We want our own wheelbarrow for the builders' merchants and garden centres we already supply, about 100,000 a year. Their customers move wet sand, soil and mortar over lawns and rough ground, so it should hold at least 35 litres level with the rim and carry 70 kg. The hands shouldn't take more than 40% of a load centred on the tray floor. Parked, the handles should be 500 to 650 mm up, and a full barrow has to stay standing on a 10 degree side slope. When it's tipped out forwards, it must stop itself rolling away before it reaches 50 degrees.

It has to fit through a 700 mm garden gate, store within 1,500 mm of length and weigh no more than 12.5 kg. It will live outdoors in the rain, and the parts that wear on the wheel should be common spares. Freight hurts us, so it ships in pieces that stack on a pallet, and the shop should be able to put one together in 20 minutes with ordinary hand tools.

Works cost needs to land near 20 euros. We're a sheet-metal and tube works; the tube bender holds two dies, 100 and 220 mm radius, and we're short of welders, so keep hand welding down.

## Design

## What a full tray weighs

Wet sand weighs about 2 kg a litre, so volume and payload go together. A tray with some margin over 35 litres comes out near 40, and someone will fill it with sand. I therefore size everything for 80 kg (785 N), not 70.

There are three load cases. Parked, the legs take most of the load. Pushed, wheel and hands share it. Tipped, the wheel can take nearly all of it: 80 kg plus an 11 kg barrow is 890 N. I choose a tyre rated at 120 kg and size the wheel's parts for 1,200 N, which leaves a third over for bumps.

## Where the wheel goes

The frame is a lever about the axle. The floor's middle lies 381 mm behind the axle and the hands about 1,070 mm, so the hands carry 381/1,070 = 36%, or 280 N.

Moving the wheel 100 mm forward would give the tray more room, but the share becomes 481/1,170 = 41%, over the limit. Moving it 50 mm back would lighten the handles, but the tyre would run into the foot of the tray's front slope, which clears it by only 27 mm. The wheel stays between the two.

## One tube from hand to hand

Two separate rails would need a front piece and two more joints. One tube bent from handle to handle needs neither, and its closed front becomes the tipping stop. It runs round the tyre with 13 mm of air and meets the ground at a tilt of 45 degrees. The barrow then pivots on it while the load slides out.

The tube is 28 x 1.5 mm, about 2.95 m long and 2.9 kg. With 80 kg lifted, the worst section is at the drilled holes for the front floor bolts: 252 N from the axle x 230 mm, over a modulus of 537 mm³, is 108 MPa. A bump that doubles this would leave S235 almost no margin, so the tube is S355. All bends use the 100 and 220 mm dies, with straights between them for the clamp. Each rail opens rearward by 9 degrees, which gives room for the wheel in front and for the body between the handles, at 620 mm over the caps.

## A thin tray that mustn't sag

A folded tray needs welded corners, and welders are scarce. At 100,000 a year a deep-drawn one pays for its die. Drawing asks for sloping walls and large corners, which also let the trays nest.

Mass and cost both push the sheet down to 0.45 mm DC01. Doubling that would add over 2 kg and break the mass limit. Five ribs, 9 mm high, stiffen the floor and run between two cross members 304 mm apart. The lip is turned down and curled, so no hand meets a cut edge.

The cross members are 3 mm S355 strip, formed in progressive dies. A flat front member, 32 mm wide, would stand at about 310 MPa under half the load. A 4.5 mm swage doubles its modulus and brings mid-span to about 150 MPa, with about 175 MPa where the swage runs out. The rear one spans further, so its rear edge is folded down 16 mm on the brake. It is worst at its bolt holes, where 5,400 Nmm over 37 mm³ is about 145 MPa. Its ends wrap half round the rails.

The long front slope overhangs the frame. Two 20 x 3 mm stays prop it from the rails beside the axle.

## Legs that come off

Welded legs would spoil the stacking. Each leg is a V of 20 x 6 mm flat bar, bent in one plane, and the same shape serves both sides. The front tab bolts under the rail and the rear one under the rear cross member. A 2 mm pressed brace joins the rear arms with two bolts at each end, so that the legs can't rack.

The feet stand 332 mm apart. A level load has its centre about 350 mm behind the axle and 400 mm up. The line from tyre to foot passes about 120 mm from it, so the barrow falls at about 17 degrees. Feet set wider would need bars bent in two planes, in a left and a right version. I drew the flat V for its simplicity, but the second weak spot below rules it out.

## A wheel from common spares

On a lawn the tyre should spread its load. At 2 bar, the 505 N of payload on the wheel rests on about 25 cm²; a solid tyre sinks deeper and shakes the load more. I buy a 3.00/3.25-8 tyre, an inner tube and a valve cap, all sold everywhere.

The rim is two dished halves of 1.2 mm drawing steel, roller seam welded back to back by machine. The air parts them with 0.2 MPa x π(136² - 86²) = 7.0 kN, or 14 N per mm of seam. A 32 x 2.5 mm hub tube is welded through both.

Ball bearings would eat into 20 euros for a wheel that turns at walking pace. Two flanged acetal bushes run on a fixed 25 mm axle tube instead. At 600 N each they see about 1 MPa, and the axle, with 600 N x 37 mm over 770 mm³, 29 of its 235 MPa. Bushes of our own would allow a looser fit, but no shop would have the spare, so I buy a catalogue size, 25 x 28 x 21.5 mm. Its seats in the hub are bored to 28 H7 on one axis after the welding, and plugged for the coat. Pressed in, the bushes measure 25.04 to 25.12 mm inside. The axle tube is ordered at 24.82 to 24.98 mm, and the zinc brings it to 25.00 at most, so the wheel always turns freely. Bought thrust washers and spring pins leave 1 mm of end play, whatever the frame's scatter. A strip clip at each side holds the axle under the rail, and one bolt closes the clip, fixes it and holds the stay's foot.

## Rust and fasteners

Painted steel parts get powder coat, the frame after welding; the axle and fasteners are zinc plated. Soft moulded caps close the handle ends.

All twelve bolts are M6 cup square with lock nuts. Each neck sits in a square hole, so one 10 mm spanner does the whole barrow.

## Putting it together

In the works, the rear cross member drops over the rails where they are narrower and slides back until its hooks are full. The front one is laid on, both are MIG welded, the frame is coated and the caps are pushed on. The wheel is built complete, with greased bushes, axle, washers and pins.

In the shop, the tray goes on the frame and four floor bolts drop in. The legs go on from below, then the brace and the stays. Last, the wheel comes up with its clips and is bolted under the rails.

## Check against the brief

The model that follows still has the narrow feet, and a front cross member whose swage stops too short. Both have to be put right before it is released.

- **Volume, 35 litres:** met. The mean of mouth (0.39 m²) and floor (0.19 m²), times 0.14 m of depth, gives about 40.
- **Payload, 70 kg:** to be tested. Rails, cross members and axle are worked out at 80 kg and stay at or below half their yield. But a bump that doubles the load takes the front cross member to 350 of its 355 MPa, so its swage must run further towards the rails before release. Tray floor, stays, legs, clips, hub and rim are to be load tested.
- **Hand share, 40%:** met at 36%, and 38% with the hands 70 mm further in.
- **Handle height, 500 to 650 mm:** met; the hands are at about 560 and the caps' tops at 589.
- **Side slope, 10 degrees:** met at about 17 with a level load. Missed with a load off the middle: the slope takes 70 of the 120 mm, so the barrow falls once the centre lies more than about 50 mm towards the low side.
- **Stop before 50 degrees:** met at 45.
- **Width 700, length 1,500 mm:** met at 620 and 1,330.
- **Mass, 12.5 kg:** met by the pieces' volumes, about 11.2 kg coated; to be weighed.
- **Common wheel spares:** met for tyre, tube, valve cap, bushes, washers and pins, all catalogue parts. The bushes' price and their wear in wet sand have to be checked.
- **Stacking, 20 minutes' assembly and life outdoors:** to be tested.
- **Hand welding:** only the two cross members and the hub.
- **Works cost, 20 euros:** not costed. The thin sheet, plain bushes and single frame tube serve it; the shared leg shape did too, and its loss has to be costed.

Besides that swage, there are two weak spots. The thin tray will dent under thrown bricks. That stays open: the buyer has to be asked whether the barrow must take them. If so, the sheet must be thicker; 0.6 mm would add about 0.7 kg, which the mass limit allows, but its cost has to be worked out. The stance is narrow: a bag whose centre lies more than about 140 mm off the middle of the floor is held up only by the barrow's own weight. It could topple the barrow onto someone's foot, so the legs must stand wider, at the price of a left and a right version. How wide has to be worked out for a bag against the tray's side, then tested.

design.py (build123d, millimetres) builds the pieces and their assembly, and ends with product, the parts list, where each made piece names the folder of its shop programs.

FILE: design.py
"""Knock-down steel wheelbarrow. The axle stands over the origin and the handles point to +x."""
from itertools import pairwise
from math import cos, radians, sin, tan

from build123d import *


# Tyre and inner tube, bought
TYRE_R, SIDEWALL_R, CROWN_R = 175, 136, 50
TYRE_W, TYRE_WALL, BEAD_W, INNER_TUBE_T = 84, 5, 8, 1.2
TREAD_PITCHES, TREAD_DEPTH, BLOCK_ANGLE, GROOVE_ANGLE = 60, 3, 4.4, 4
TREAD_ROWS = (-52, -30, -10, 10, 30, 52)  # degrees round the crown, between five rows of blocks
VALVE_HOLE, VALVE_D, VALVE_L, VALVE_BORE, VALVE_TURN = 11.5, 11.3, 38, 3, 25  # TR13 valve
VALVE_THREAD, VALVE_PITCH, VALVE_THREAD_L, VALVE_CAP_L = 7.7, 25.4 / 32, 8, 10  # 8V1 cap thread

# Rim, hub and axle
SEAT_R, SEAT_W = 101.5, 55  # 8 inch rim, 2.15 inch between the flanges
RIM_R, WELL_R, DOME_R, BOSS_R, DOME_BEND_R = 110.5, 86, 70, 45, 60
RIM_T, RIM_W, RIM_BEND_R, WELL_ANGLE, DOME_H = 1.2, 68, 4, 45, 24
HUB_D, HUB_WALL, HUB_L, HUB_HOLE = 32, 2.5, 169, 32.4  # the hub's tube, and the rim's hole for it
HUB_BORE, HUB_BORE_L, LEAD_IN = 28, 24, 0.5  # an H7 seat in each end, bored after the welding
BUSH_L, BUSH_FLANGE, BUSH_FLANGE_D, BUSH_PLAY, BUSH_GRIP = 20, 1.5, 35, 0.3, 0.2  # bought; pressed in, the bore closes by the grip
AXLE_D, AXLE_WALL, AXLE_L = 25, 2, 264
THRUST_D, THRUST_BORE, THRUST_T, END_PLAY = 35, 25.2, 2, 1  # DIN 988 support washer, which covers the mouth of each bush
PIN_D, PIN_WALL, PIN_L = 4, 0.8, 32  # ISO 8752: two pins hold the wheel on the axle, and the axle between its clips
CLIP_T, CLIP_L, CLIP_BOLT = 2, 36, 25
CLIP_W, CLIP_EYE, CLIP_GAP, CLIP_BEND_R = 36, 25.4, 1.5, 3  # half of the gap takes up the eye's slack, the rest squeezes the axle

# Frame: slopes and lengths are those of the side view
TUBE_D = 28
TUBE_WALL = 1.5
NOSE_SLOPE, FORK_SLOPE, DECK_SLOPE, RISE_SLOPE, GRIP_SLOPE = 12, 27.5, 3.5, 32, 16.5
FORK_AHEAD, FORK_L, DECK_L, RISE_L, GRIP_L = 49, 249, 450, 380, 182
TIGHT_R, EASY_R = 100, 220  # the two dies of the bender
SPLAY, APEX_X = 9, -740  # each rail opens by SPLAY from a point ahead of the nose
TIPPED = 45  # the tilt at which the nose meets the ground
CAP_D, CAP_L, CAP_BAND, CAP_STEP = 32.5, 24, 14, 0.5
CAP_WALL, CAP_GRIP, DRAFT = 2, 0.5, 0.6
CAP_RINGS, CAP_RING_R, CAP_RING_GRIP = (7, 14), 1, 1  # two rings inside the cap grip the tube

# Cross members, legs, brace and stays
MEMBER_T, MEMBER_W, MEMBER_PITCH, CORNER_R = 3, 32, 304, 3
MEMBER_END = 16  # past its bolts, the front cross member reaches the edge of the tray's floor
FOLD_L, FOLD_H, FOLD_R = 340, 16, 6  # a folded edge stiffens the rear cross member
SWAGE_L, SWAGE_W, SWAGE_H = 196, 7, 4.5  # the top of the swage in the front cross member and in the brace
LEG_T, LEG_END, FRONT_BEND_R, FOOT_R = 6, 15, 25, 32
REAR_BEND_R = 12  # tight, so that the whole cross member bears on the tab
LEG_W, LEG_Y, TOE = 20, 154, 3.5  # flat bar; each leg opens rearward by TOE, as far as its rail lets it
FOOT_X, FRONT_ARM_SLOPE, REAR_ARM_SLOPE = 447, -57.5, 84.5
BRACE_UP, BRACE_PITCH = 138, 26
BRACE_T, BRACE_W, BRACE_TAB = 2, 44, 24
STAY_T, STAY_SLOPE, STAY_HEEL, STAY_END, STAY_BOLT, STAY_BEND_R = 3, 80.5, 16, 10, 22, 3
STAY_W = 20

# Tray: its lip lies in its own XY plane
TRAY_X, TRAY_Z, TRAY_TILT = 354, 466, 2.5
TRAY_L, TRAY_W, LIP_W, LIP_CORNER_R = 768, 600, 21, 130
LIP_R, LIP_H = 4.5, 5.5  # the lip turns down by LIP_H, then curls under
FRONT_WALL, REAR_WALL, WALL_R, FLOOR_R, MOUTH_R = 45, 50, 110, 55, 8
TRAY_T, SIDE_WALL = 0.45, 65  # 26 gauge sheet, and the slope of the sides
RIB_L, RIB_H, RIB_R, RIB_ROOT_R, RIB_PITCH, RIB_COUNT = 304, 9, 25, 12, 56, 5  # ribs span the floor between the cross members

# M6 fasteners
BOLT_D, BOLT_HOLE, HEAD_D, HEAD_H, NECK_W, NECK_L = 6, 6.6, 14, 3.3, 6.2, 2.7  # ISO 8678 cup head, short square neck
LONG_BOLT_L, STAY_BOLT_L, SHORT_BOLT_L, THREAD_L = 50, 25, 20, 18
SQUARE, SQUARE_R, NECK_SINK = 7, 0.5, 11  # the hole that holds a neck, and the countersink that clears one
WALL_HOLE = 9  # round in the tray's front wall, where the stay holds the neck
NUT_AF, NUT_H, NUT_COLLAR_D, NUT_COLLAR_H = 10, 5.2, 9.4, 1.8  # ISO 7040, locked by a nylon ring
WASHER_D, WASHER_BORE, WASHER_T = 12, 6.4, 1.6  # ISO 7089, keeps a stay's nut off the end of the thread

UPRIGHT = (Align.CENTER, Align.CENTER, Align.MIN)
FLIP = Rot(180, 0, 0)


def ahead(point, slope, length):
    """The point of the side view that lies so far along a slope."""
    return point + Vector(cos(radians(slope)), 0, sin(radians(slope))) * length


def meet(a, slope_a, b, slope_b):
    """Where two sloping lines of the side view cross."""
    across = ahead(Vector(), slope_b + 90, 1)
    return ahead(a, slope_a, (b - a).dot(across) / ahead(Vector(), slope_a, 1).dot(across))


def station(point, slope):
    """A place whose x runs up the slope and whose z stands square on it."""
    return Pos(point) * Rot(0, -slope, 0)


def both_sides(place, y):
    return [Pos(0, side * y, 0) * place for side in (-1, 1)]


def on_rail(point, side=1):
    return Vector(point.X, side * (point.X - APEX_X) * RAIL_SPREAD, point.Z)


# The frame's centre line
RAIL_SPREAD = tan(radians(SPLAY)) / cos(radians(DECK_SLOPE))
AXLE = Vector(0, 0, TYRE_R)
OVER_AXLE = ahead(AXLE, FORK_SLOPE + 90, CLIP_EYE / 2 + CLIP_T + TUBE_D / 2)
KINK = ahead(OVER_AXLE, FORK_SLOPE, -FORK_AHEAD)
APEX = meet(KINK, NOSE_SLOPE, Vector(APEX_X, 0, 0), 90)
KNEE = ahead(KINK, FORK_SLOPE, FORK_L)
RISE = ahead(KNEE, DECK_SLOPE, DECK_L)
GRIP = ahead(RISE, RISE_SLOPE, RISE_L)
TIP = ahead(GRIP, GRIP_SLOPE, GRIP_L)
RAIL = [(KINK, TIGHT_R), (KNEE, EASY_R), (RISE, EASY_R), (GRIP, TIGHT_R)]
FRAME_POINTS = [on_rail(TIP, -1), *(on_rail(p, -1) for p, _ in RAIL[::-1]), APEX, *(on_rail(p) for p, _ in RAIL), on_rail(TIP)]
FRAME_RADII = [*(r for _, r in RAIL[::-1]), TIGHT_R, *(r for _, r in RAIL)]

# Bolt stations on top of the rails; the front floor bolts stand where the rails cross the legs
FORK = station(OVER_AXLE, FORK_SLOPE) * Pos(-CLIP_BOLT, 0, TUBE_D / 2)
CLIP = station(AXLE, FORK_SLOPE)
CLIP_Y = on_rail(ahead(OVER_AXLE, FORK_SLOPE, -CLIP_BOLT)).Y
DECK = station(meet(KNEE, DECK_SLOPE, Vector(APEX_X + LEG_Y / RAIL_SPREAD, 0, 0), 90), DECK_SLOPE) * Pos(0, 0, TUBE_D / 2)
REAR_DECK = DECK * Pos(MEMBER_PITCH, 0, 0)
REAR_RAIL_Y = LEG_Y + MEMBER_PITCH * tan(radians(SPLAY))
FRAME_HOLES = both_sides(FORK, CLIP_Y) + both_sides(DECK, LEG_Y)

# The leg's line, along the middle of its bar; each leg is then turned by TOE about its front bolt
LEGS = [DECK * Pos(0, side * LEG_Y, 0) * Rot(0, 0, side * TOE) * DECK.inverse() for side in (-1, 1)]
REAR_LEG_Y = LEG_Y + MEMBER_PITCH * tan(radians(TOE))
FOOT = Vector(FOOT_X, 0, FOOT_R + LEG_T / 2)
FRONT_TAB = DECK * Pos(0, 0, -TUBE_D - LEG_T / 2)
REAR_TAB = DECK * Pos(MEMBER_PITCH / cos(radians(TOE)), 0, -LEG_T / 2)
FRONT_ARM, REAR_ARM = (ahead(FOOT, slope - 90, FOOT_R) for slope in (FRONT_ARM_SLOPE, REAR_ARM_SLOPE))
LEG_POINTS = [
    ahead(FRONT_TAB.position, DECK_SLOPE, -LEG_END),
    meet(FRONT_TAB.position, DECK_SLOPE, FRONT_ARM, FRONT_ARM_SLOPE),
    meet(FRONT_ARM, FRONT_ARM_SLOPE, REAR_ARM, REAR_ARM_SLOPE),
    meet(REAR_ARM, REAR_ARM_SLOPE, REAR_TAB.position, DECK_SLOPE),
    ahead(REAR_TAB.position, DECK_SLOPE, LEG_END),
]
LEG_RADII = [FRONT_BEND_R, FOOT_R, REAR_BEND_R]
TAB_HOLES = [tab * Pos(0, 0, -LEG_T / 2) * FLIP for tab in (FRONT_TAB, REAR_TAB)]
BRACE_SEAT = station(ahead(REAR_ARM, REAR_ARM_SLOPE, BRACE_UP), REAR_ARM_SLOPE) * FLIP * Pos(0, 0, LEG_T / 2)
BRACE_HOLES = [BRACE_SEAT * Pos(side * BRACE_PITCH / 2, 0, 0) for side in (-1, 1)]

# The brace lies behind the rear arms, and its tabs are cranked to lie flat on them; its z points to the rear
BRACE_END = (LEGS[1] * BRACE_SEAT).position
BRACE = station((BRACE_END.X, 0, BRACE_END.Z), REAR_ARM_SLOPE) * FLIP
CRANK = TOE * sin(radians(REAR_ARM_SLOPE - DECK_SLOPE))
BRACE_TABS = [Pos(0, side * BRACE_END.Y, 0) * Rot(-side * CRANK, 0, 0) for side in (-1, 1)]
BRACE_POINTS = [(tab * Pos(0, y, 0)).position for tab, y in (
    (BRACE_TABS[0], -LEG_W / 2), (BRACE_TABS[0], BRACE_TAB - LEG_W / 2), (BRACE_TABS[1], LEG_W / 2 - BRACE_TAB), (BRACE_TABS[1], LEG_W / 2))]

# The tray's outer faces and holes, in its own coordinates; each z points into the tray
TRAY = Pos(TRAY_X, 0, TRAY_Z) * Rot(0, TRAY_TILT, 0)
TRAY_FLOOR = TRAY.inverse() * DECK * Pos(0, 0, MEMBER_T)
TRAY_FRONT = Pos(LIP_W - TRAY_L / 2, 0, 0) * Rot(0, FRONT_WALL, 0)
TRAY_REAR = Pos(TRAY_L / 2 - LIP_W, 0, 0) * Rot(0, -REAR_WALL, 0)
TRAY_SIDES = [Pos(0, side * (TRAY_W / 2 - LIP_W), 0) * Rot(side * SIDE_WALL, 0, 0) for side in (-1, 1)]
RIBS = [TRAY_FLOOR * Pos(MEMBER_PITCH / 2, (n - RIB_COUNT // 2) * RIB_PITCH, RIB_H - RIB_R) for n in range(RIB_COUNT)]
FLOOR_HOLES = both_sides(TRAY_FLOOR, LEG_Y) + both_sides(TRAY_FLOOR * Pos(MEMBER_PITCH, 0, 0), REAR_LEG_Y)
WALL_HOLES = both_sides(TRAY_FRONT * Pos(STAY_BOLT, 0, 0), CLIP_Y)

# The stay's line, along the middle of its strip
STAY_TOP = TRAY * TRAY_FRONT * Pos(STAY_BOLT, 0, 0)
TAB_SLOPE = 180 - FRONT_WALL - TRAY_TILT
STAY_HOLES = [FORK * Pos(0, 0, STAY_T / 2), STAY_TOP * Pos(0, 0, -STAY_T / 2)]
HEEL = ahead(STAY_HOLES[0].position, FORK_SLOPE, STAY_HEEL)
STAY_POINTS = [
    ahead(STAY_HOLES[0].position, FORK_SLOPE, -STAY_END),
    HEEL,
    meet(HEEL, STAY_SLOPE, STAY_HOLES[1].position, TAB_SLOPE),
    ahead(STAY_HOLES[1].position, TAB_SLOPE, STAY_END),
]

# The wheel's pieces have their axis along z, which points to the near side
WHEEL = Pos(AXLE) * Rot(90, 0, 0) * Rot(0, 0, VALVE_TURN)
WELL_W = 2 * (SEAT_R - WELL_R) * tan(radians(WELL_ANGLE))
VALVE = Pos((WELL_R + SEAT_R) / 2, 0, WELL_W / 4) * Rot(0, -WELL_ANGLE, 0)
RIM_POINTS = [(HUB_HOLE / 2, DOME_H), (BOSS_R, DOME_H), (DOME_R, 0), (WELL_R, 0), (SEAT_R, WELL_W / 2),
              (SEAT_R, SEAT_W / 2), (RIM_R, SEAT_W / 2), (RIM_R, RIM_W / 2)]
RIM_RADII = [DOME_BEND_R, *[RIM_BEND_R] * 5]
THRUST_AT = HUB_L / 2 + BUSH_FLANGE + END_PLAY / 2
PINS = [Pos(0, 0, side * (THRUST_AT + THRUST_T + PIN_D / 2)) * Rot(0, 90, 0) for side in (1, -1)]


def square_holes(places, depth):
    """The room for the bolts' necks, so deep to each side of its place."""
    with BuildPart() as holes:
        with BuildSketch(*[Plane(place) for place in places]):
            RectangleRounded(SQUARE, SQUARE, SQUARE_R)
        extrude(amount=depth, both=True)
    return holes.part


def swage():
    """One face of a pressed rib, which runs along y and rises from z = 0 at 45 degrees."""
    with BuildPart() as form:
        with BuildSketch():
            SlotOverall(SWAGE_L + 2 * SWAGE_H, SWAGE_W + 2 * SWAGE_H, rotation=90)
        extrude(amount=SWAGE_H, taper=45)
    return form.part


def make_frame():
    with BuildPart() as frame:
        with BuildLine() as path:
            FilletPolyline(*FRAME_POINTS, radius=FRAME_RADII)
        with BuildSketch(Plane(FRAME_POINTS[0], z_dir=FRAME_POINTS[1] - FRAME_POINTS[0])):
            Circle(TUBE_D / 2)
            Circle(TUBE_D / 2 - TUBE_WALL, mode=Mode.SUBTRACT)
        sweep(path=path.wire())
        with Locations(*FRAME_HOLES):
            Hole(BOLT_HOLE / 2, TUBE_D + 1)
    return frame.part


def tray_outline(flange):
    with BuildSketch() as outline:
        RectangleRounded(TRAY_L + 2 * flange, TRAY_W + 2 * flange, LIP_CORNER_R + flange)
    return outline.sketch


def tray_form(lift, flange):
    """All that lies under the tray's sheet (lift 0) or under its upper face (lift TRAY_T), out to so far beyond the lip."""
    with BuildPart() as bowl:
        Box(2 * TRAY_L, 2 * TRAY_W, TRAY_W)
        for face in (TRAY_FLOOR, TRAY_FRONT, TRAY_REAR, *TRAY_SIDES):
            split(bisect_by=Plane(face).offset(lift))
        fillet(bowl.edges().filter_by(lambda edge: edge.bounding_box().size.Z > TRAY_W / 2), WALL_R - lift)
        fillet(bowl.faces().sort_by(Axis.Z)[0].edges(), FLOOR_R - lift)
        for rib in RIBS:
            with BuildSketch(Plane(rib)):
                SlotCenterToCenter(RIB_L, 2 * (RIB_R + lift))
                split(bisect_by=Plane.XZ)
            revolve(axis=Axis(rib.position, Plane(rib).x_dir), mode=Mode.SUBTRACT)
        floor = bowl.faces().filter_by(Plane(TRAY_FLOOR))[0]
        fillet(floor.inner_wires().edges(), RIB_ROOT_R - lift)
    with BuildPart() as form:
        with BuildSketch(Plane.XY.offset(lift)):
            add(tray_outline(flange))
        extrude(amount=-TRAY_W / 3 - lift)
        add(bowl.part, mode=Mode.SUBTRACT)
        fillet(form.faces().sort_by(Axis.Z)[-1].inner_wires().edges(), MOUTH_R + lift)
    return form.part


def make_drawn_tray(flange):
    """The tray as it leaves the press, with a flat flange."""
    with BuildPart() as tray:
        add(tray_form(TRAY_T, flange))
        add(tray_form(0, flange), mode=Mode.SUBTRACT)
        add(square_holes(FLOOR_HOLES, 2 * TRAY_T), mode=Mode.SUBTRACT)
        with Locations(*WALL_HOLES):
            Hole(WALL_HOLE / 2, 2 * TRAY_T)
    return tray.part


def make_tray():
    """The lip is turned down and curled under, so that no hand meets the sheet's edge."""
    lip = tray_outline(-LIP_R).wire()
    with BuildPart() as tray:
        add(make_drawn_tray(-LIP_R))
        with BuildSketch(Plane.XZ):
            with Locations((TRAY_L / 2 - LIP_R, -(LIP_R + LIP_H) / 2)):
                SlotCenterToCenter(LIP_H - LIP_R, 2 * (LIP_R + TRAY_T), rotation=90)
                SlotCenterToCenter(LIP_H - LIP_R, 2 * LIP_R, rotation=90, mode=Mode.SUBTRACT)
            with Locations((TRAY_L / 2 - LIP_R, -LIP_H)):
                Rectangle(2 * LIP_R, 2 * LIP_H, align=(Align.MAX, Align.MIN), mode=Mode.SUBTRACT)
        sweep(path=lip)
    return tray.part


def make_front_member():
    with BuildPart() as member:
        with BuildSketch():
            RectangleRounded(MEMBER_W, 2 * (LEG_Y + MEMBER_END), CORNER_R)
        extrude(amount=MEMBER_T)
        add(FLIP * swage())
        add(Pos(0, 0, MEMBER_T) * FLIP * swage(), mode=Mode.SUBTRACT)
        add(square_holes(both_sides(Pos(), LEG_Y), MEMBER_T), mode=Mode.SUBTRACT)
    return member.part


def make_rear_member():
    """A strap whose ends wrap half round the splayed rails; between them its rear edge is folded down."""
    skew = MEMBER_W / 2 * tan(radians(SPLAY))
    with BuildPart() as member:
        with BuildSketch():
            Polygon((-MEMBER_W / 2, 0), (MEMBER_W / 2, 0), (MEMBER_W / 2, REAR_RAIL_Y + skew), (-MEMBER_W / 2, REAR_RAIL_Y - skew), align=None)
        extrude(amount=MEMBER_T)
        rail = Axis((0, REAR_RAIL_Y, -TUBE_D / 2), (-cos(radians(SPLAY)), -sin(radians(SPLAY)), 0))
        revolve(member.faces().sort_by(Axis.Y)[-1], rail, 180)
        tip = member.faces().filter_by(GeomType.PLANE).sort_by_distance((0, REAR_RAIL_Y, -TUBE_D))[0]
        fillet(tip.edges().filter_by(Axis.Z), CORNER_R)
        mirror(about=Plane.XZ)
        with BuildSketch(Plane.YZ.offset(MEMBER_W / 2)):
            Rectangle(FOLD_L, MEMBER_T, align=(Align.CENTER, Align.MIN))
        revolve(axis=Axis((MEMBER_W / 2, 0, -FOLD_R), (0, 1, 0)), revolution_arc=90)
        extrude(member.faces().filter_by(Plane.XY).sort_by(Axis.X)[-1], FOLD_H - FOLD_R - MEMBER_T)
        fillet(member.faces().filter_by(Plane.XY).sort_by(Axis.X)[-1].edges().filter_by(Axis.X), CORNER_R)
        add(square_holes(both_sides(Pos(), REAR_LEG_Y), MEMBER_T), mode=Mode.SUBTRACT)
    return member.part


def make_leg():
    with BuildPart() as leg:
        with BuildLine() as path:
            FilletPolyline(*LEG_POINTS, radius=LEG_RADII)
        with BuildSketch(Plane(LEG_POINTS[0], x_dir=(0, 1, 0), z_dir=LEG_POINTS[1] - LEG_POINTS[0])):
            Rectangle(LEG_W, LEG_T)
        sweep(path=path.wire())
        with Locations(*TAB_HOLES):
            Hole(BOLT_HOLE / 2, LEG_T + 1)
        with Locations(*BRACE_HOLES):
            CounterSinkHole(BOLT_HOLE / 2, NECK_SINK / 2, LEG_T + 1, 90)
    return leg.part


def make_brace():
    middle = Pos(0, 0, BRACE_POINTS[1].Z)
    with BuildPart() as brace:
        with BuildLine() as path:
            FilletPolyline(*BRACE_POINTS, radius=BRACE_T)
        with BuildSketch(Plane(BRACE_POINTS[0], x_dir=(1, 0, 0), z_dir=BRACE_POINTS[1] - BRACE_POINTS[0])):
            Rectangle(BRACE_W, BRACE_T, align=(Align.CENTER, Align.MAX))
        sweep(path=path.wire())
        ends = ShapeList(brace.faces().sort_by(Axis.Y)[k] for k in (0, -1))
        fillet(ends.edges().filter_by(lambda edge: edge.length < BRACE_W / 2), CORNER_R)
        add(middle * Pos(0, 0, BRACE_T) * swage())
        add(middle * swage(), mode=Mode.SUBTRACT)
        add(square_holes([tab * Pos(side * BRACE_PITCH / 2, 0, 0) for tab in BRACE_TABS for side in (-1, 1)], BRACE_T + 1), mode=Mode.SUBTRACT)
    return brace.part


def make_stay():
    with BuildPart() as stay:
        with BuildLine() as path:
            FilletPolyline(*STAY_POINTS, radius=STAY_BEND_R + STAY_T / 2)
        with BuildSketch(Plane(STAY_POINTS[0], x_dir=(0, 1, 0), z_dir=STAY_POINTS[1] - STAY_POINTS[0])):
            Rectangle(STAY_W, STAY_T)
        sweep(path=path.wire())
        ends = ShapeList(stay.faces().sort_by_distance(STAY_POINTS[k])[0] for k in (0, -1))
        fillet(ends.edges().filter_by(lambda edge: edge.length < STAY_W / 2), CORNER_R)
        add(square_holes(STAY_HOLES, STAY_T), mode=Mode.SUBTRACT)
    return stay.part


def make_clip():
    """An eye round the axle, at the origin; the bolt draws its two tails together."""
    r, bend_r = (CLIP_EYE + CLIP_T) / 2, CLIP_BEND_R + CLIP_T / 2
    low = r - CLIP_T - CLIP_GAP
    with BuildPart() as clip:
        with BuildLine(Plane.XZ) as path:
            Line((-CLIP_L, r), (0, r))
            CenterArc((0, 0), r, 90, -270)
            FilletPolyline((-r, 0), (-r, low), (-CLIP_L, low), radius=bend_r)
        with BuildSketch(Plane.YZ.offset(-CLIP_L)):
            with Locations((0, r)):
                Rectangle(CLIP_W, CLIP_T)
        sweep(path=path.wire())
        fillet(clip.edges().filter_by(Axis.Z).group_by(Axis.X)[0], CORNER_R)
        with Locations((-CLIP_BOLT, 0, r)):
            Hole(BOLT_HOLE / 2, AXLE_D)
    return clip.part


def make_tube(d, wall, length):
    with BuildPart() as tube:
        with BuildSketch():
            Circle(d / 2)
            Circle(d / 2 - wall, mode=Mode.SUBTRACT)
        extrude(amount=length / 2, both=True)
    return tube.part


def make_axle():
    with BuildPart() as axle:
        add(make_tube(AXLE_D, AXLE_WALL, AXLE_L))
        with Locations(*PINS):
            Cylinder(PIN_D / 2, PIN_L, mode=Mode.SUBTRACT)
    return axle.part


def make_hub():
    with BuildPart() as hub:
        add(make_tube(HUB_D, HUB_WALL, HUB_L))
        with Locations(Pos(0, 0, HUB_L / 2), FLIP * Pos(0, 0, HUB_L / 2)):
            CounterSinkHole(HUB_BORE / 2, HUB_BORE / 2 + LEAD_IN, HUB_BORE_L, 90)
    return hub.part

def make_bush():
    """Its flange stands on z = 0, the end of the hub."""
    with BuildPart() as bush:
        with BuildSketch():
            Circle((HUB_BORE + BUSH_GRIP) / 2)
        extrude(amount=-BUSH_L)
        chamfer(bush.faces().sort_by(Axis.Z)[0].edges(), LEAD_IN)
        Cylinder(BUSH_FLANGE_D / 2, BUSH_FLANGE, align=UPRIGHT)
        Hole((AXLE_D + BUSH_PLAY) / 2)
    return bush.part

def make_cap():
    """The end of the tube lies on z = 0."""
    bore, mouth, slope = (TUBE_D - CAP_GRIP) / 2, CAP_WALL - CAP_L, tan(radians(DRAFT))
    band, crown = CAP_D / 2, CAP_D / 2 - CAP_STEP
    with BuildPart() as cap:
        with BuildSketch(Plane.XZ):
            Polygon((0, 0), (bore, 0), (bore - mouth * slope, mouth), (band, mouth), (band - CAP_BAND * slope, mouth + CAP_BAND),
                    (crown, mouth + CAP_BAND), (crown - (CAP_L - CAP_BAND) * slope, CAP_WALL), (0, CAP_WALL), align=None)
            with Locations(*[((TUBE_D - CAP_RING_GRIP) / 2 + CAP_RING_R, -depth) for depth in CAP_RINGS]):
                Circle(CAP_RING_R)
        revolve(axis=Axis.Z)
        fillet(cap.faces().sort_by(Axis.Z)[-1].edges(), CAP_WALL)
        chamfer(cap.faces().sort_by(Axis.Z)[0].inner_wires()[0].edges(), 0.5)
    return cap.part


def make_rim():
    """Half of the rim: hub boss, dome, welding ring on z = 0, well, bead seat and flange."""
    with BuildPart() as rim:
        with BuildSketch(Plane.XZ):
            with BuildLine():
                FilletPolyline(*RIM_POINTS, radius=RIM_RADII)
                offset(amount=RIM_T, side=Side.LEFT)
            make_face()
        revolve(axis=Axis.Z)
    return rim.part


def make_valve_rim():
    with BuildPart() as rim:
        add(make_rim())
        with Locations(VALVE):
            Hole(VALVE_HOLE / 2, 3 * RIM_T)
    return rim.part


def on_crown(depth, angle):
    """A point of the tyre's section, so deep under the tread."""
    return Vector(TYRE_R - CROWN_R, 0) + Vector(CROWN_R - depth, 0).rotate(Axis.Z, angle)


def air_space():
    """The section of the room between tyre and rim."""
    toe, depth = SEAT_W / 2 - BEAD_W, TREAD_DEPTH + TYRE_WALL
    with BuildSketch() as room:
        with BuildLine():
            bead = Polyline((WELL_R + 1, 0), (SEAT_R + 0.5, WELL_W / 2 - 0.5), (SEAT_R + 0.5, toe), (RIM_R + 2, toe + 3))
            wall = ThreePointArc(bead @ 1, (SIDEWALL_R, TYRE_W / 2 - TYRE_WALL), on_crown(depth, TREAD_ROWS[-1]))
            RadiusArc(wall @ 1, on_crown(depth, 0), CROWN_R - depth)
            mirror(about=Plane.XZ)
        make_face()
    return room.sketch


def make_tread_block(start, end):
    with BuildPart() as block:
        with BuildSketch(Plane.XZ):
            with BuildLine():
                top = CenterArc(on_crown(CROWN_R, 0), CROWN_R, start, end - start)
                Polyline(top @ 0, on_crown(TREAD_DEPTH + 2, start), on_crown(TREAD_DEPTH + 2, end), top @ 1)
            make_face()
        revolve(axis=Axis.Z, revolution_arc=BLOCK_ANGLE)
    return block.part


def make_tyre():
    heel, room = SEAT_W / 2, air_space()
    rows = [make_tread_block(start + GROOVE_ANGLE / 2, end - GROOVE_ANGLE / 2) for start, end in pairwise(TREAD_ROWS)]
    blocks = [Rot(0, 0, (k + n % 2 / 2) * 360 / TREAD_PITCHES + 1) * block for n, block in enumerate(rows) for k in range(TREAD_PITCHES)]
    with BuildPart() as tyre:
        with BuildSketch(Plane.XZ):
            with BuildLine():
                bead = Polyline((SEAT_R, 0), (SEAT_R, heel - 3), (SEAT_R + 3, heel), (RIM_R, heel))
                ThreePointArc(bead @ 1, (SIDEWALL_R, TYRE_W / 2), on_crown(TREAD_DEPTH, TREAD_ROWS[-1]))
                mirror(about=Plane.XZ)
                Polyline(*[on_crown(TREAD_DEPTH, angle) for angle in TREAD_ROWS])
            make_face()
            add(room, mode=Mode.SUBTRACT)
            with Locations((SEAT_R, 0)):
                Rectangle(2, SEAT_W - 2 * BEAD_W, mode=Mode.SUBTRACT)
        revolve(axis=Axis.Z)
        add(blocks)
    return tyre.part


def make_inner_tube():
    """Bought with its valve, whose spring-loaded core lies in the stem's bore."""
    room = air_space()
    with BuildPart() as tube:
        with BuildSketch(Plane.XZ):
            add(room)
            offset(amount=-INNER_TUBE_T, mode=Mode.SUBTRACT)
        revolve(axis=Axis.Z)
        with Locations(VALVE * Pos(0, 0, -INNER_TUBE_T)):
            Cone(VALVE_D / 2, VALVE_THREAD / 2 + 0.5, VALVE_L - VALVE_THREAD_L, align=UPRIGHT)
            Cylinder(VALVE_THREAD / 2, VALVE_L + INNER_TUBE_T, align=UPRIGHT)
        with Locations(VALVE * Pos(0, 0, VALVE_L)):
            Hole(VALVE_BORE / 2, VALVE_L + 3 * INNER_TUBE_T)
    return tube.part


def make_valve_cap():
    """Its mouth lies on z = 0."""
    with BuildPart() as cap:
        Cylinder(VALVE_THREAD / 2 + 1, VALVE_CAP_L, align=UPRIGHT)
        fillet(cap.edges().sort_by(Axis.Z)[-1], 1)
        Cylinder(VALVE_THREAD / 2, VALVE_THREAD_L, align=UPRIGHT, mode=Mode.SUBTRACT)
    return cap.part


def make_bolt(length):
    with BuildPart() as bolt:
        with BuildSketch(Plane.XZ):
            with BuildLine():
                side = Polyline((0, HEAD_H), (0, -length), (BOLT_D / 2, -length), (BOLT_D / 2, 0), (HEAD_D / 2, 0), (HEAD_D / 2, 0.5))
                TangentArc(side @ 0, side @ 1, tangent=(1, 0))
            make_face()
        revolve(axis=Axis.Z)
        with BuildSketch():
            RectangleRounded(NECK_W, NECK_W, SQUARE_R)
        extrude(amount=-NECK_L)
    return bolt.part


def make_nut():
    with BuildPart() as nut:
        with BuildSketch():
            RegularPolygon(NUT_AF / 2, 6, major_radius=False)
        extrude(amount=NUT_H)
        Cylinder(NUT_COLLAR_D / 2, NUT_H + NUT_COLLAR_H, align=UPRIGHT)
        Hole(BOLT_D / 2)
    return nut.part


def make_washer(d, bore, t):
    with BuildPart() as washer:
        with BuildSketch():
            Circle(d / 2)
            Circle(bore / 2, mode=Mode.SUBTRACT)
        extrude(amount=t)
    return washer.part


def cup_square(length):
    thread = {"male": True, "d": BOLT_D, "pitch": 1, "from": [0, 0, -length], "to": [0, 0, -NECK_L - 1 if length <= STAY_BOLT_L else THREAD_L - length]}
    return {"bought": f"cup square bolt ISO 8678 M6x{length}", "material": "cold-heading steel C10C", "finish": "zinc steel", "threads": [thread]}


def names(piece, *numbers):
    return [f"{piece}-{n}" for n in numbers]


def put(copies, way, travel):
    return {"put": copies, "from": way, "travel": travel}


if __name__ == "__main__":
    leg, stay, clip, cap = make_leg(), make_stay(), make_clip(), make_cap()
    bush, nut, washer = make_bush(), make_nut(), make_washer(WASHER_D, WASHER_BORE, WASHER_T)
    thrust_washer, pin = make_washer(THRUST_D, THRUST_BORE, THRUST_T), make_tube(PIN_D, PIN_WALL, PIN_L)
    long_bolt, stay_bolt, short_bolt = map(make_bolt, (LONG_BOLT_L, STAY_BOLT_L, SHORT_BOLT_L))
    valve_tip, valve_neck = VALVE * Pos(0, 0, VALVE_L), VALVE * Pos(0, 0, VALVE_L - VALVE_THREAD_L)
    wheel_sides = [WHEEL, WHEEL * FLIP]
    heads = [TRAY * hole * Pos(0, 0, TRAY_T) for hole in FLOOR_HOLES + WALL_HOLES]
    washers = both_sides(STAY_TOP * Pos(0, 0, -STAY_T) * FLIP, CLIP_Y)
    brace_bolts = [side * hole for side in LEGS for hole in BRACE_HOLES]
    nuts = [
        *[side * hole for hole in TAB_HOLES for side in LEGS],
        *[place * Pos(0, 0, -LEG_T) * FLIP for place in brace_bolts],
        *[place * Pos(0, 0, WASHER_T) for place in washers],
        *both_sides(CLIP * Pos(-CLIP_BOLT, 0, CLIP_EYE / 2 - CLIP_GAP - CLIP_T) * FLIP, CLIP_Y),
    ]
    grips = [Plane(on_rail(TIP, side), z_dir=on_rail(TIP, side) - on_rail(GRIP, side)) for side in (-1, 1)]
    assembly = Compound(children=[
        make_frame(),  # Frame-1
        TRAY * make_tray(),  # Tray-1
        DECK * make_front_member(),  # Front cross member-1
        REAR_DECK * make_rear_member(),  # Rear cross member-1
        *[place * leg for place in LEGS],  # Leg
        BRACE * make_brace(),  # Leg brace-1
        *[place * stay for place in both_sides(Pos(), CLIP_Y)],  # Stay
        *[place * clip for place in both_sides(CLIP, CLIP_Y)],  # Axle clip
        *[grip.location * cap for grip in grips],  # Handle cap
        WHEEL * make_axle(),  # Axle-1
        *[place * Pos(0, 0, THRUST_AT) * thrust_washer for place in wheel_sides],  # Thrust washer
        *[WHEEL * place * pin for place in PINS],  # Spring pin
        WHEEL * make_hub(),  # Hub-1
        *[place * Pos(0, 0, HUB_L / 2) * bush for place in wheel_sides],  # Bush
        WHEEL * make_valve_rim(),  # Valve rim half-1
        WHEEL * FLIP * make_rim(),  # Rim half-1
        WHEEL * make_tyre(),  # Tyre-1
        WHEEL * make_inner_tube(),  # Inner tube-1
        WHEEL * valve_neck * make_valve_cap(),  # Valve cap-1
        *[place * washer for place in washers],  # Washer
        *[place * long_bolt for place in heads[:2]],  # Long bolt
        *[place * short_bolt for place in heads[2:4]],  # Short bolt
        *[place * Pos(0, 0, BRACE_T) * short_bolt for place in brace_bolts],  # Short bolt
        *[place * stay_bolt for place in heads[4:]],  # Stay bolt
        *[place * long_bolt for place in both_sides(FORK * Pos(0, 0, STAY_T), CLIP_Y)],  # Long bolt
        *[place * nut for place in nuts],  # Nut
    ])

    near, far = Vector(0, -1, 0), Vector(0, 1, 0)
    deck_up, fork_up, brace_back, wall_in, valve_out = (Plane(place).z_dir for place in (DECK, FORK, BRACE, STAY_TOP, WHEEL * VALVE))
    arm_backs = [Plane(side * BRACE_SEAT).z_dir for side in LEGS]
    red = "#a02e22 paint"
    product = {
        "name": "Knock-down steel wheelbarrow",
        "yearly": 100000,
        "pieces": {
            "Frame": {"folder": "frame", "material": "structural steel S355", "finish": red},
            "Tray": {"folder": "tray", "material": "steel DC01", "finish": red},
            "Front cross member": {"folder": "front_member", "material": "structural steel S355", "finish": red},
            "Rear cross member": {"folder": "rear_member", "material": "structural steel S355", "finish": red},
            "Leg": {"folder": "leg", "material": "mild steel S235", "finish": red},
            "Leg brace": {"folder": "brace", "material": "mild steel S235", "finish": red},
            "Stay": {"folder": "stay", "material": "mild steel S235", "finish": red},
            "Axle clip": {"folder": "clip", "material": "structural steel S355", "finish": red},
            "Handle cap": {"folder": "cap", "material": "TPE", "finish": "black plastic"},
            "Axle": {"folder": "axle", "material": "mild steel S235", "finish": "zinc steel"},
            "Hub": {"folder": "hub", "material": "mild steel S235", "finish": red},
            "Bush": {"bought": "flanged plain bush 25x28x21.5, flange 35x1.5", "material": "acetal (POM)", "finish": "black plastic"},
            "Valve rim half": {"folder": "valve_rim", "material": "steel DC01", "finish": red},
            "Rim half": {"folder": "rim", "material": "steel DC01", "finish": red},
            "Tyre": {"bought": "pneumatic tyre 3.00/3.25-8, 350 +-4 across, block tread, 120 kg at 2 bar", "material": "rubber NR", "finish": "black rubber", "grams": 950},
            "Inner tube": {"bought": "inner tube 3.25-8 with TR13 valve", "material": "rubber", "finish": "black rubber", "grams": 300,
                           "threads": [{"male": True, "d": VALVE_THREAD, "pitch": VALVE_PITCH, "from": valve_tip.position, "to": valve_neck.position}]},
            "Valve cap": {"bought": "tyre valve cap 8V1", "material": "PP", "finish": "black plastic", "grams": 0.3,
                          "threads": [{"male": False, "d": VALVE_THREAD, "pitch": VALVE_PITCH, "from": [0, 0, 0], "to": [0, 0, VALVE_THREAD_L]}]},
            "Thrust washer": {"bought": "support washer DIN 988 25x35x2", "material": "spring steel", "finish": "zinc steel"},
            "Spring pin": {"bought": f"spring pin ISO 8752 {PIN_D}x{PIN_L}", "material": "spring steel", "finish": "zinc steel"},
            "Washer": {"bought": "ISO7089 M6", "finish": "zinc steel"},
            "Long bolt": cup_square(LONG_BOLT_L),
            "Short bolt": cup_square(SHORT_BOLT_L),
            "Stay bolt": cup_square(STAY_BOLT_L),
            "Nut": {"bought": "ISO7040 M6", "finish": "zinc steel"},
        },
        "bodies": {
            "frame": ["Frame-1"],
            "wheel": ["Hub-1", "Bush-1", "Bush-2", "Rim half-1", "Valve rim half-1", "Tyre-1", "Inner tube-1", "Valve cap-1"],
        },
        "joins": [
            ["Rim half-1", "Valve rim half-1", "weld"],  # centred on a mandrel, and roller seam welded all round at the foot of the well
            ["Hub-1", "Rim half-1", "weld"],  # MIG, in a jig that centres the hub
            ["Hub-1", "Valve rim half-1", "weld"],  # MIG
            ["Front cross member-1", "Frame-1", "weld"],  # MIG
            ["Rear cross member-1", "Frame-1", "weld"],  # MIG
            # it is the air that presses the beads on their seats and flanges
            *[["Tyre-1", half, "press"] for half in ("Rim half-1", "Valve rim half-1")],
            *[[f"Bush-{n}", "Hub-1", "press"] for n in (1, 2)],
            *[[f"Spring pin-{n}", "Axle-1", "press"] for n in (1, 2)],
            *[[f"Handle cap-{n}", "Frame-1", "press"] for n in (1, 2)],
            *[[f"Axle clip-{n}", "Axle-1", "clamp"] for n in (1, 2)],
        ],
        "joints": [{"name": "wheel", "type": "hinge", "on": "frame", "moves": "wheel", "at": AXLE, "axis": far}],
        "rocks": {"axis": near, "centre": AXLE, "range": [0, TIPPED]},
        "rolls": {"along": [-1, 0, 0], "wheels": [["wheel", "Tyre-1"]]},
        # 80 kg, which lies spread over floor and walls
        "carries": [{"on": ["Tray-1"], "newtons": 800, "at": (DECK * Pos(MEMBER_PITCH / 2, 0, MEMBER_T + RIB_H)).position}],
        "spec": {"size": [1330, 620, 590], "grams": 11000, "loads": [
            {"on": "Tyre-1", "newtons": 1200, "way": [0, 0, 1], "at": [0, 0, 0]},  # the wheel's rating
        ]},
        "order": [
            {"put": ["Frame-1"]},
            {"put": ["Rear cross member-1"], "path": [ahead(Vector(), DECK_SLOPE, -110), deck_up * 100]},
            put(["Front cross member-1"], deck_up, 50),
            *[put([f"Handle cap-{n}"], grip.z_dir, 40) for n, grip in enumerate(grips, 1)],
            put(["Tray-1"], deck_up, 300),
            put(names("Long bolt", 1, 2) + names("Short bolt", 1, 2), deck_up, 250),
            put(names("Leg", 1, 2), -deck_up, 100),
            put(names("Nut", 1, 2, 3, 4), -deck_up, 40),
            put(["Leg brace-1"], brace_back, 40),
            put(names("Short bolt", 3, 4), arm_backs[0], 40),
            put(names("Short bolt", 5, 6), arm_backs[1], 40),
            put(names("Nut", 5, 6), -arm_backs[0], 30),
            put(names("Nut", 7, 8), -arm_backs[1], 30),
            *[{"put": [f"Stay-{n}"], "path": [side * 45, -wall_in * 200]} for n, side in ((1, near), (2, far))],
            put(names("Stay bolt", 1, 2), wall_in, 80),
            put(names("Washer", 1, 2), -wall_in, 40),
            put(names("Nut", 9, 10), -wall_in, 40),
            {"group": "wheel set", "steps": [
                {"put": ["Rim half-1"]},
                put(["Valve rim half-1"], near, 60),
                put(["Hub-1"], near, 150),
                put(["Bush-1"], near, 40),
                put(["Bush-2"], far, 40),
                # the inner tube is laid slack in the tyre, the beads are levered over the flange, and it is inflated
                put(["Inner tube-1"], near, 120),
                put(["Tyre-1"], near, 120),
                put(["Valve cap-1"], valve_out, 15),
                put(["Axle-1"], near, 250),  # through the greased bushes
                put(["Thrust washer-1"], near, 60),
                put(["Thrust washer-2"], far, 60),
                put(names("Spring pin", 1, 2), Plane(WHEEL).x_dir, 40),
                put(["Axle clip-1"], near, 40),
                put(["Axle clip-2"], far, 40),
            ]},
            put(["@wheel set"], -fork_up, 300),
            put(names("Long bolt", 3, 4), fork_up, 60),
            put(names("Nut", 11, 12), -fork_up, 40),
        ],
        "show": [
            {"move": {"rock": 12}, "seconds": 1},
            {"move": {"roll": 700}, "seconds": 2},
            {"move": {"rock": TIPPED}, "seconds": 1.5},
            {"move": {"rock": 0}, "seconds": 1.5},
        ],
    }
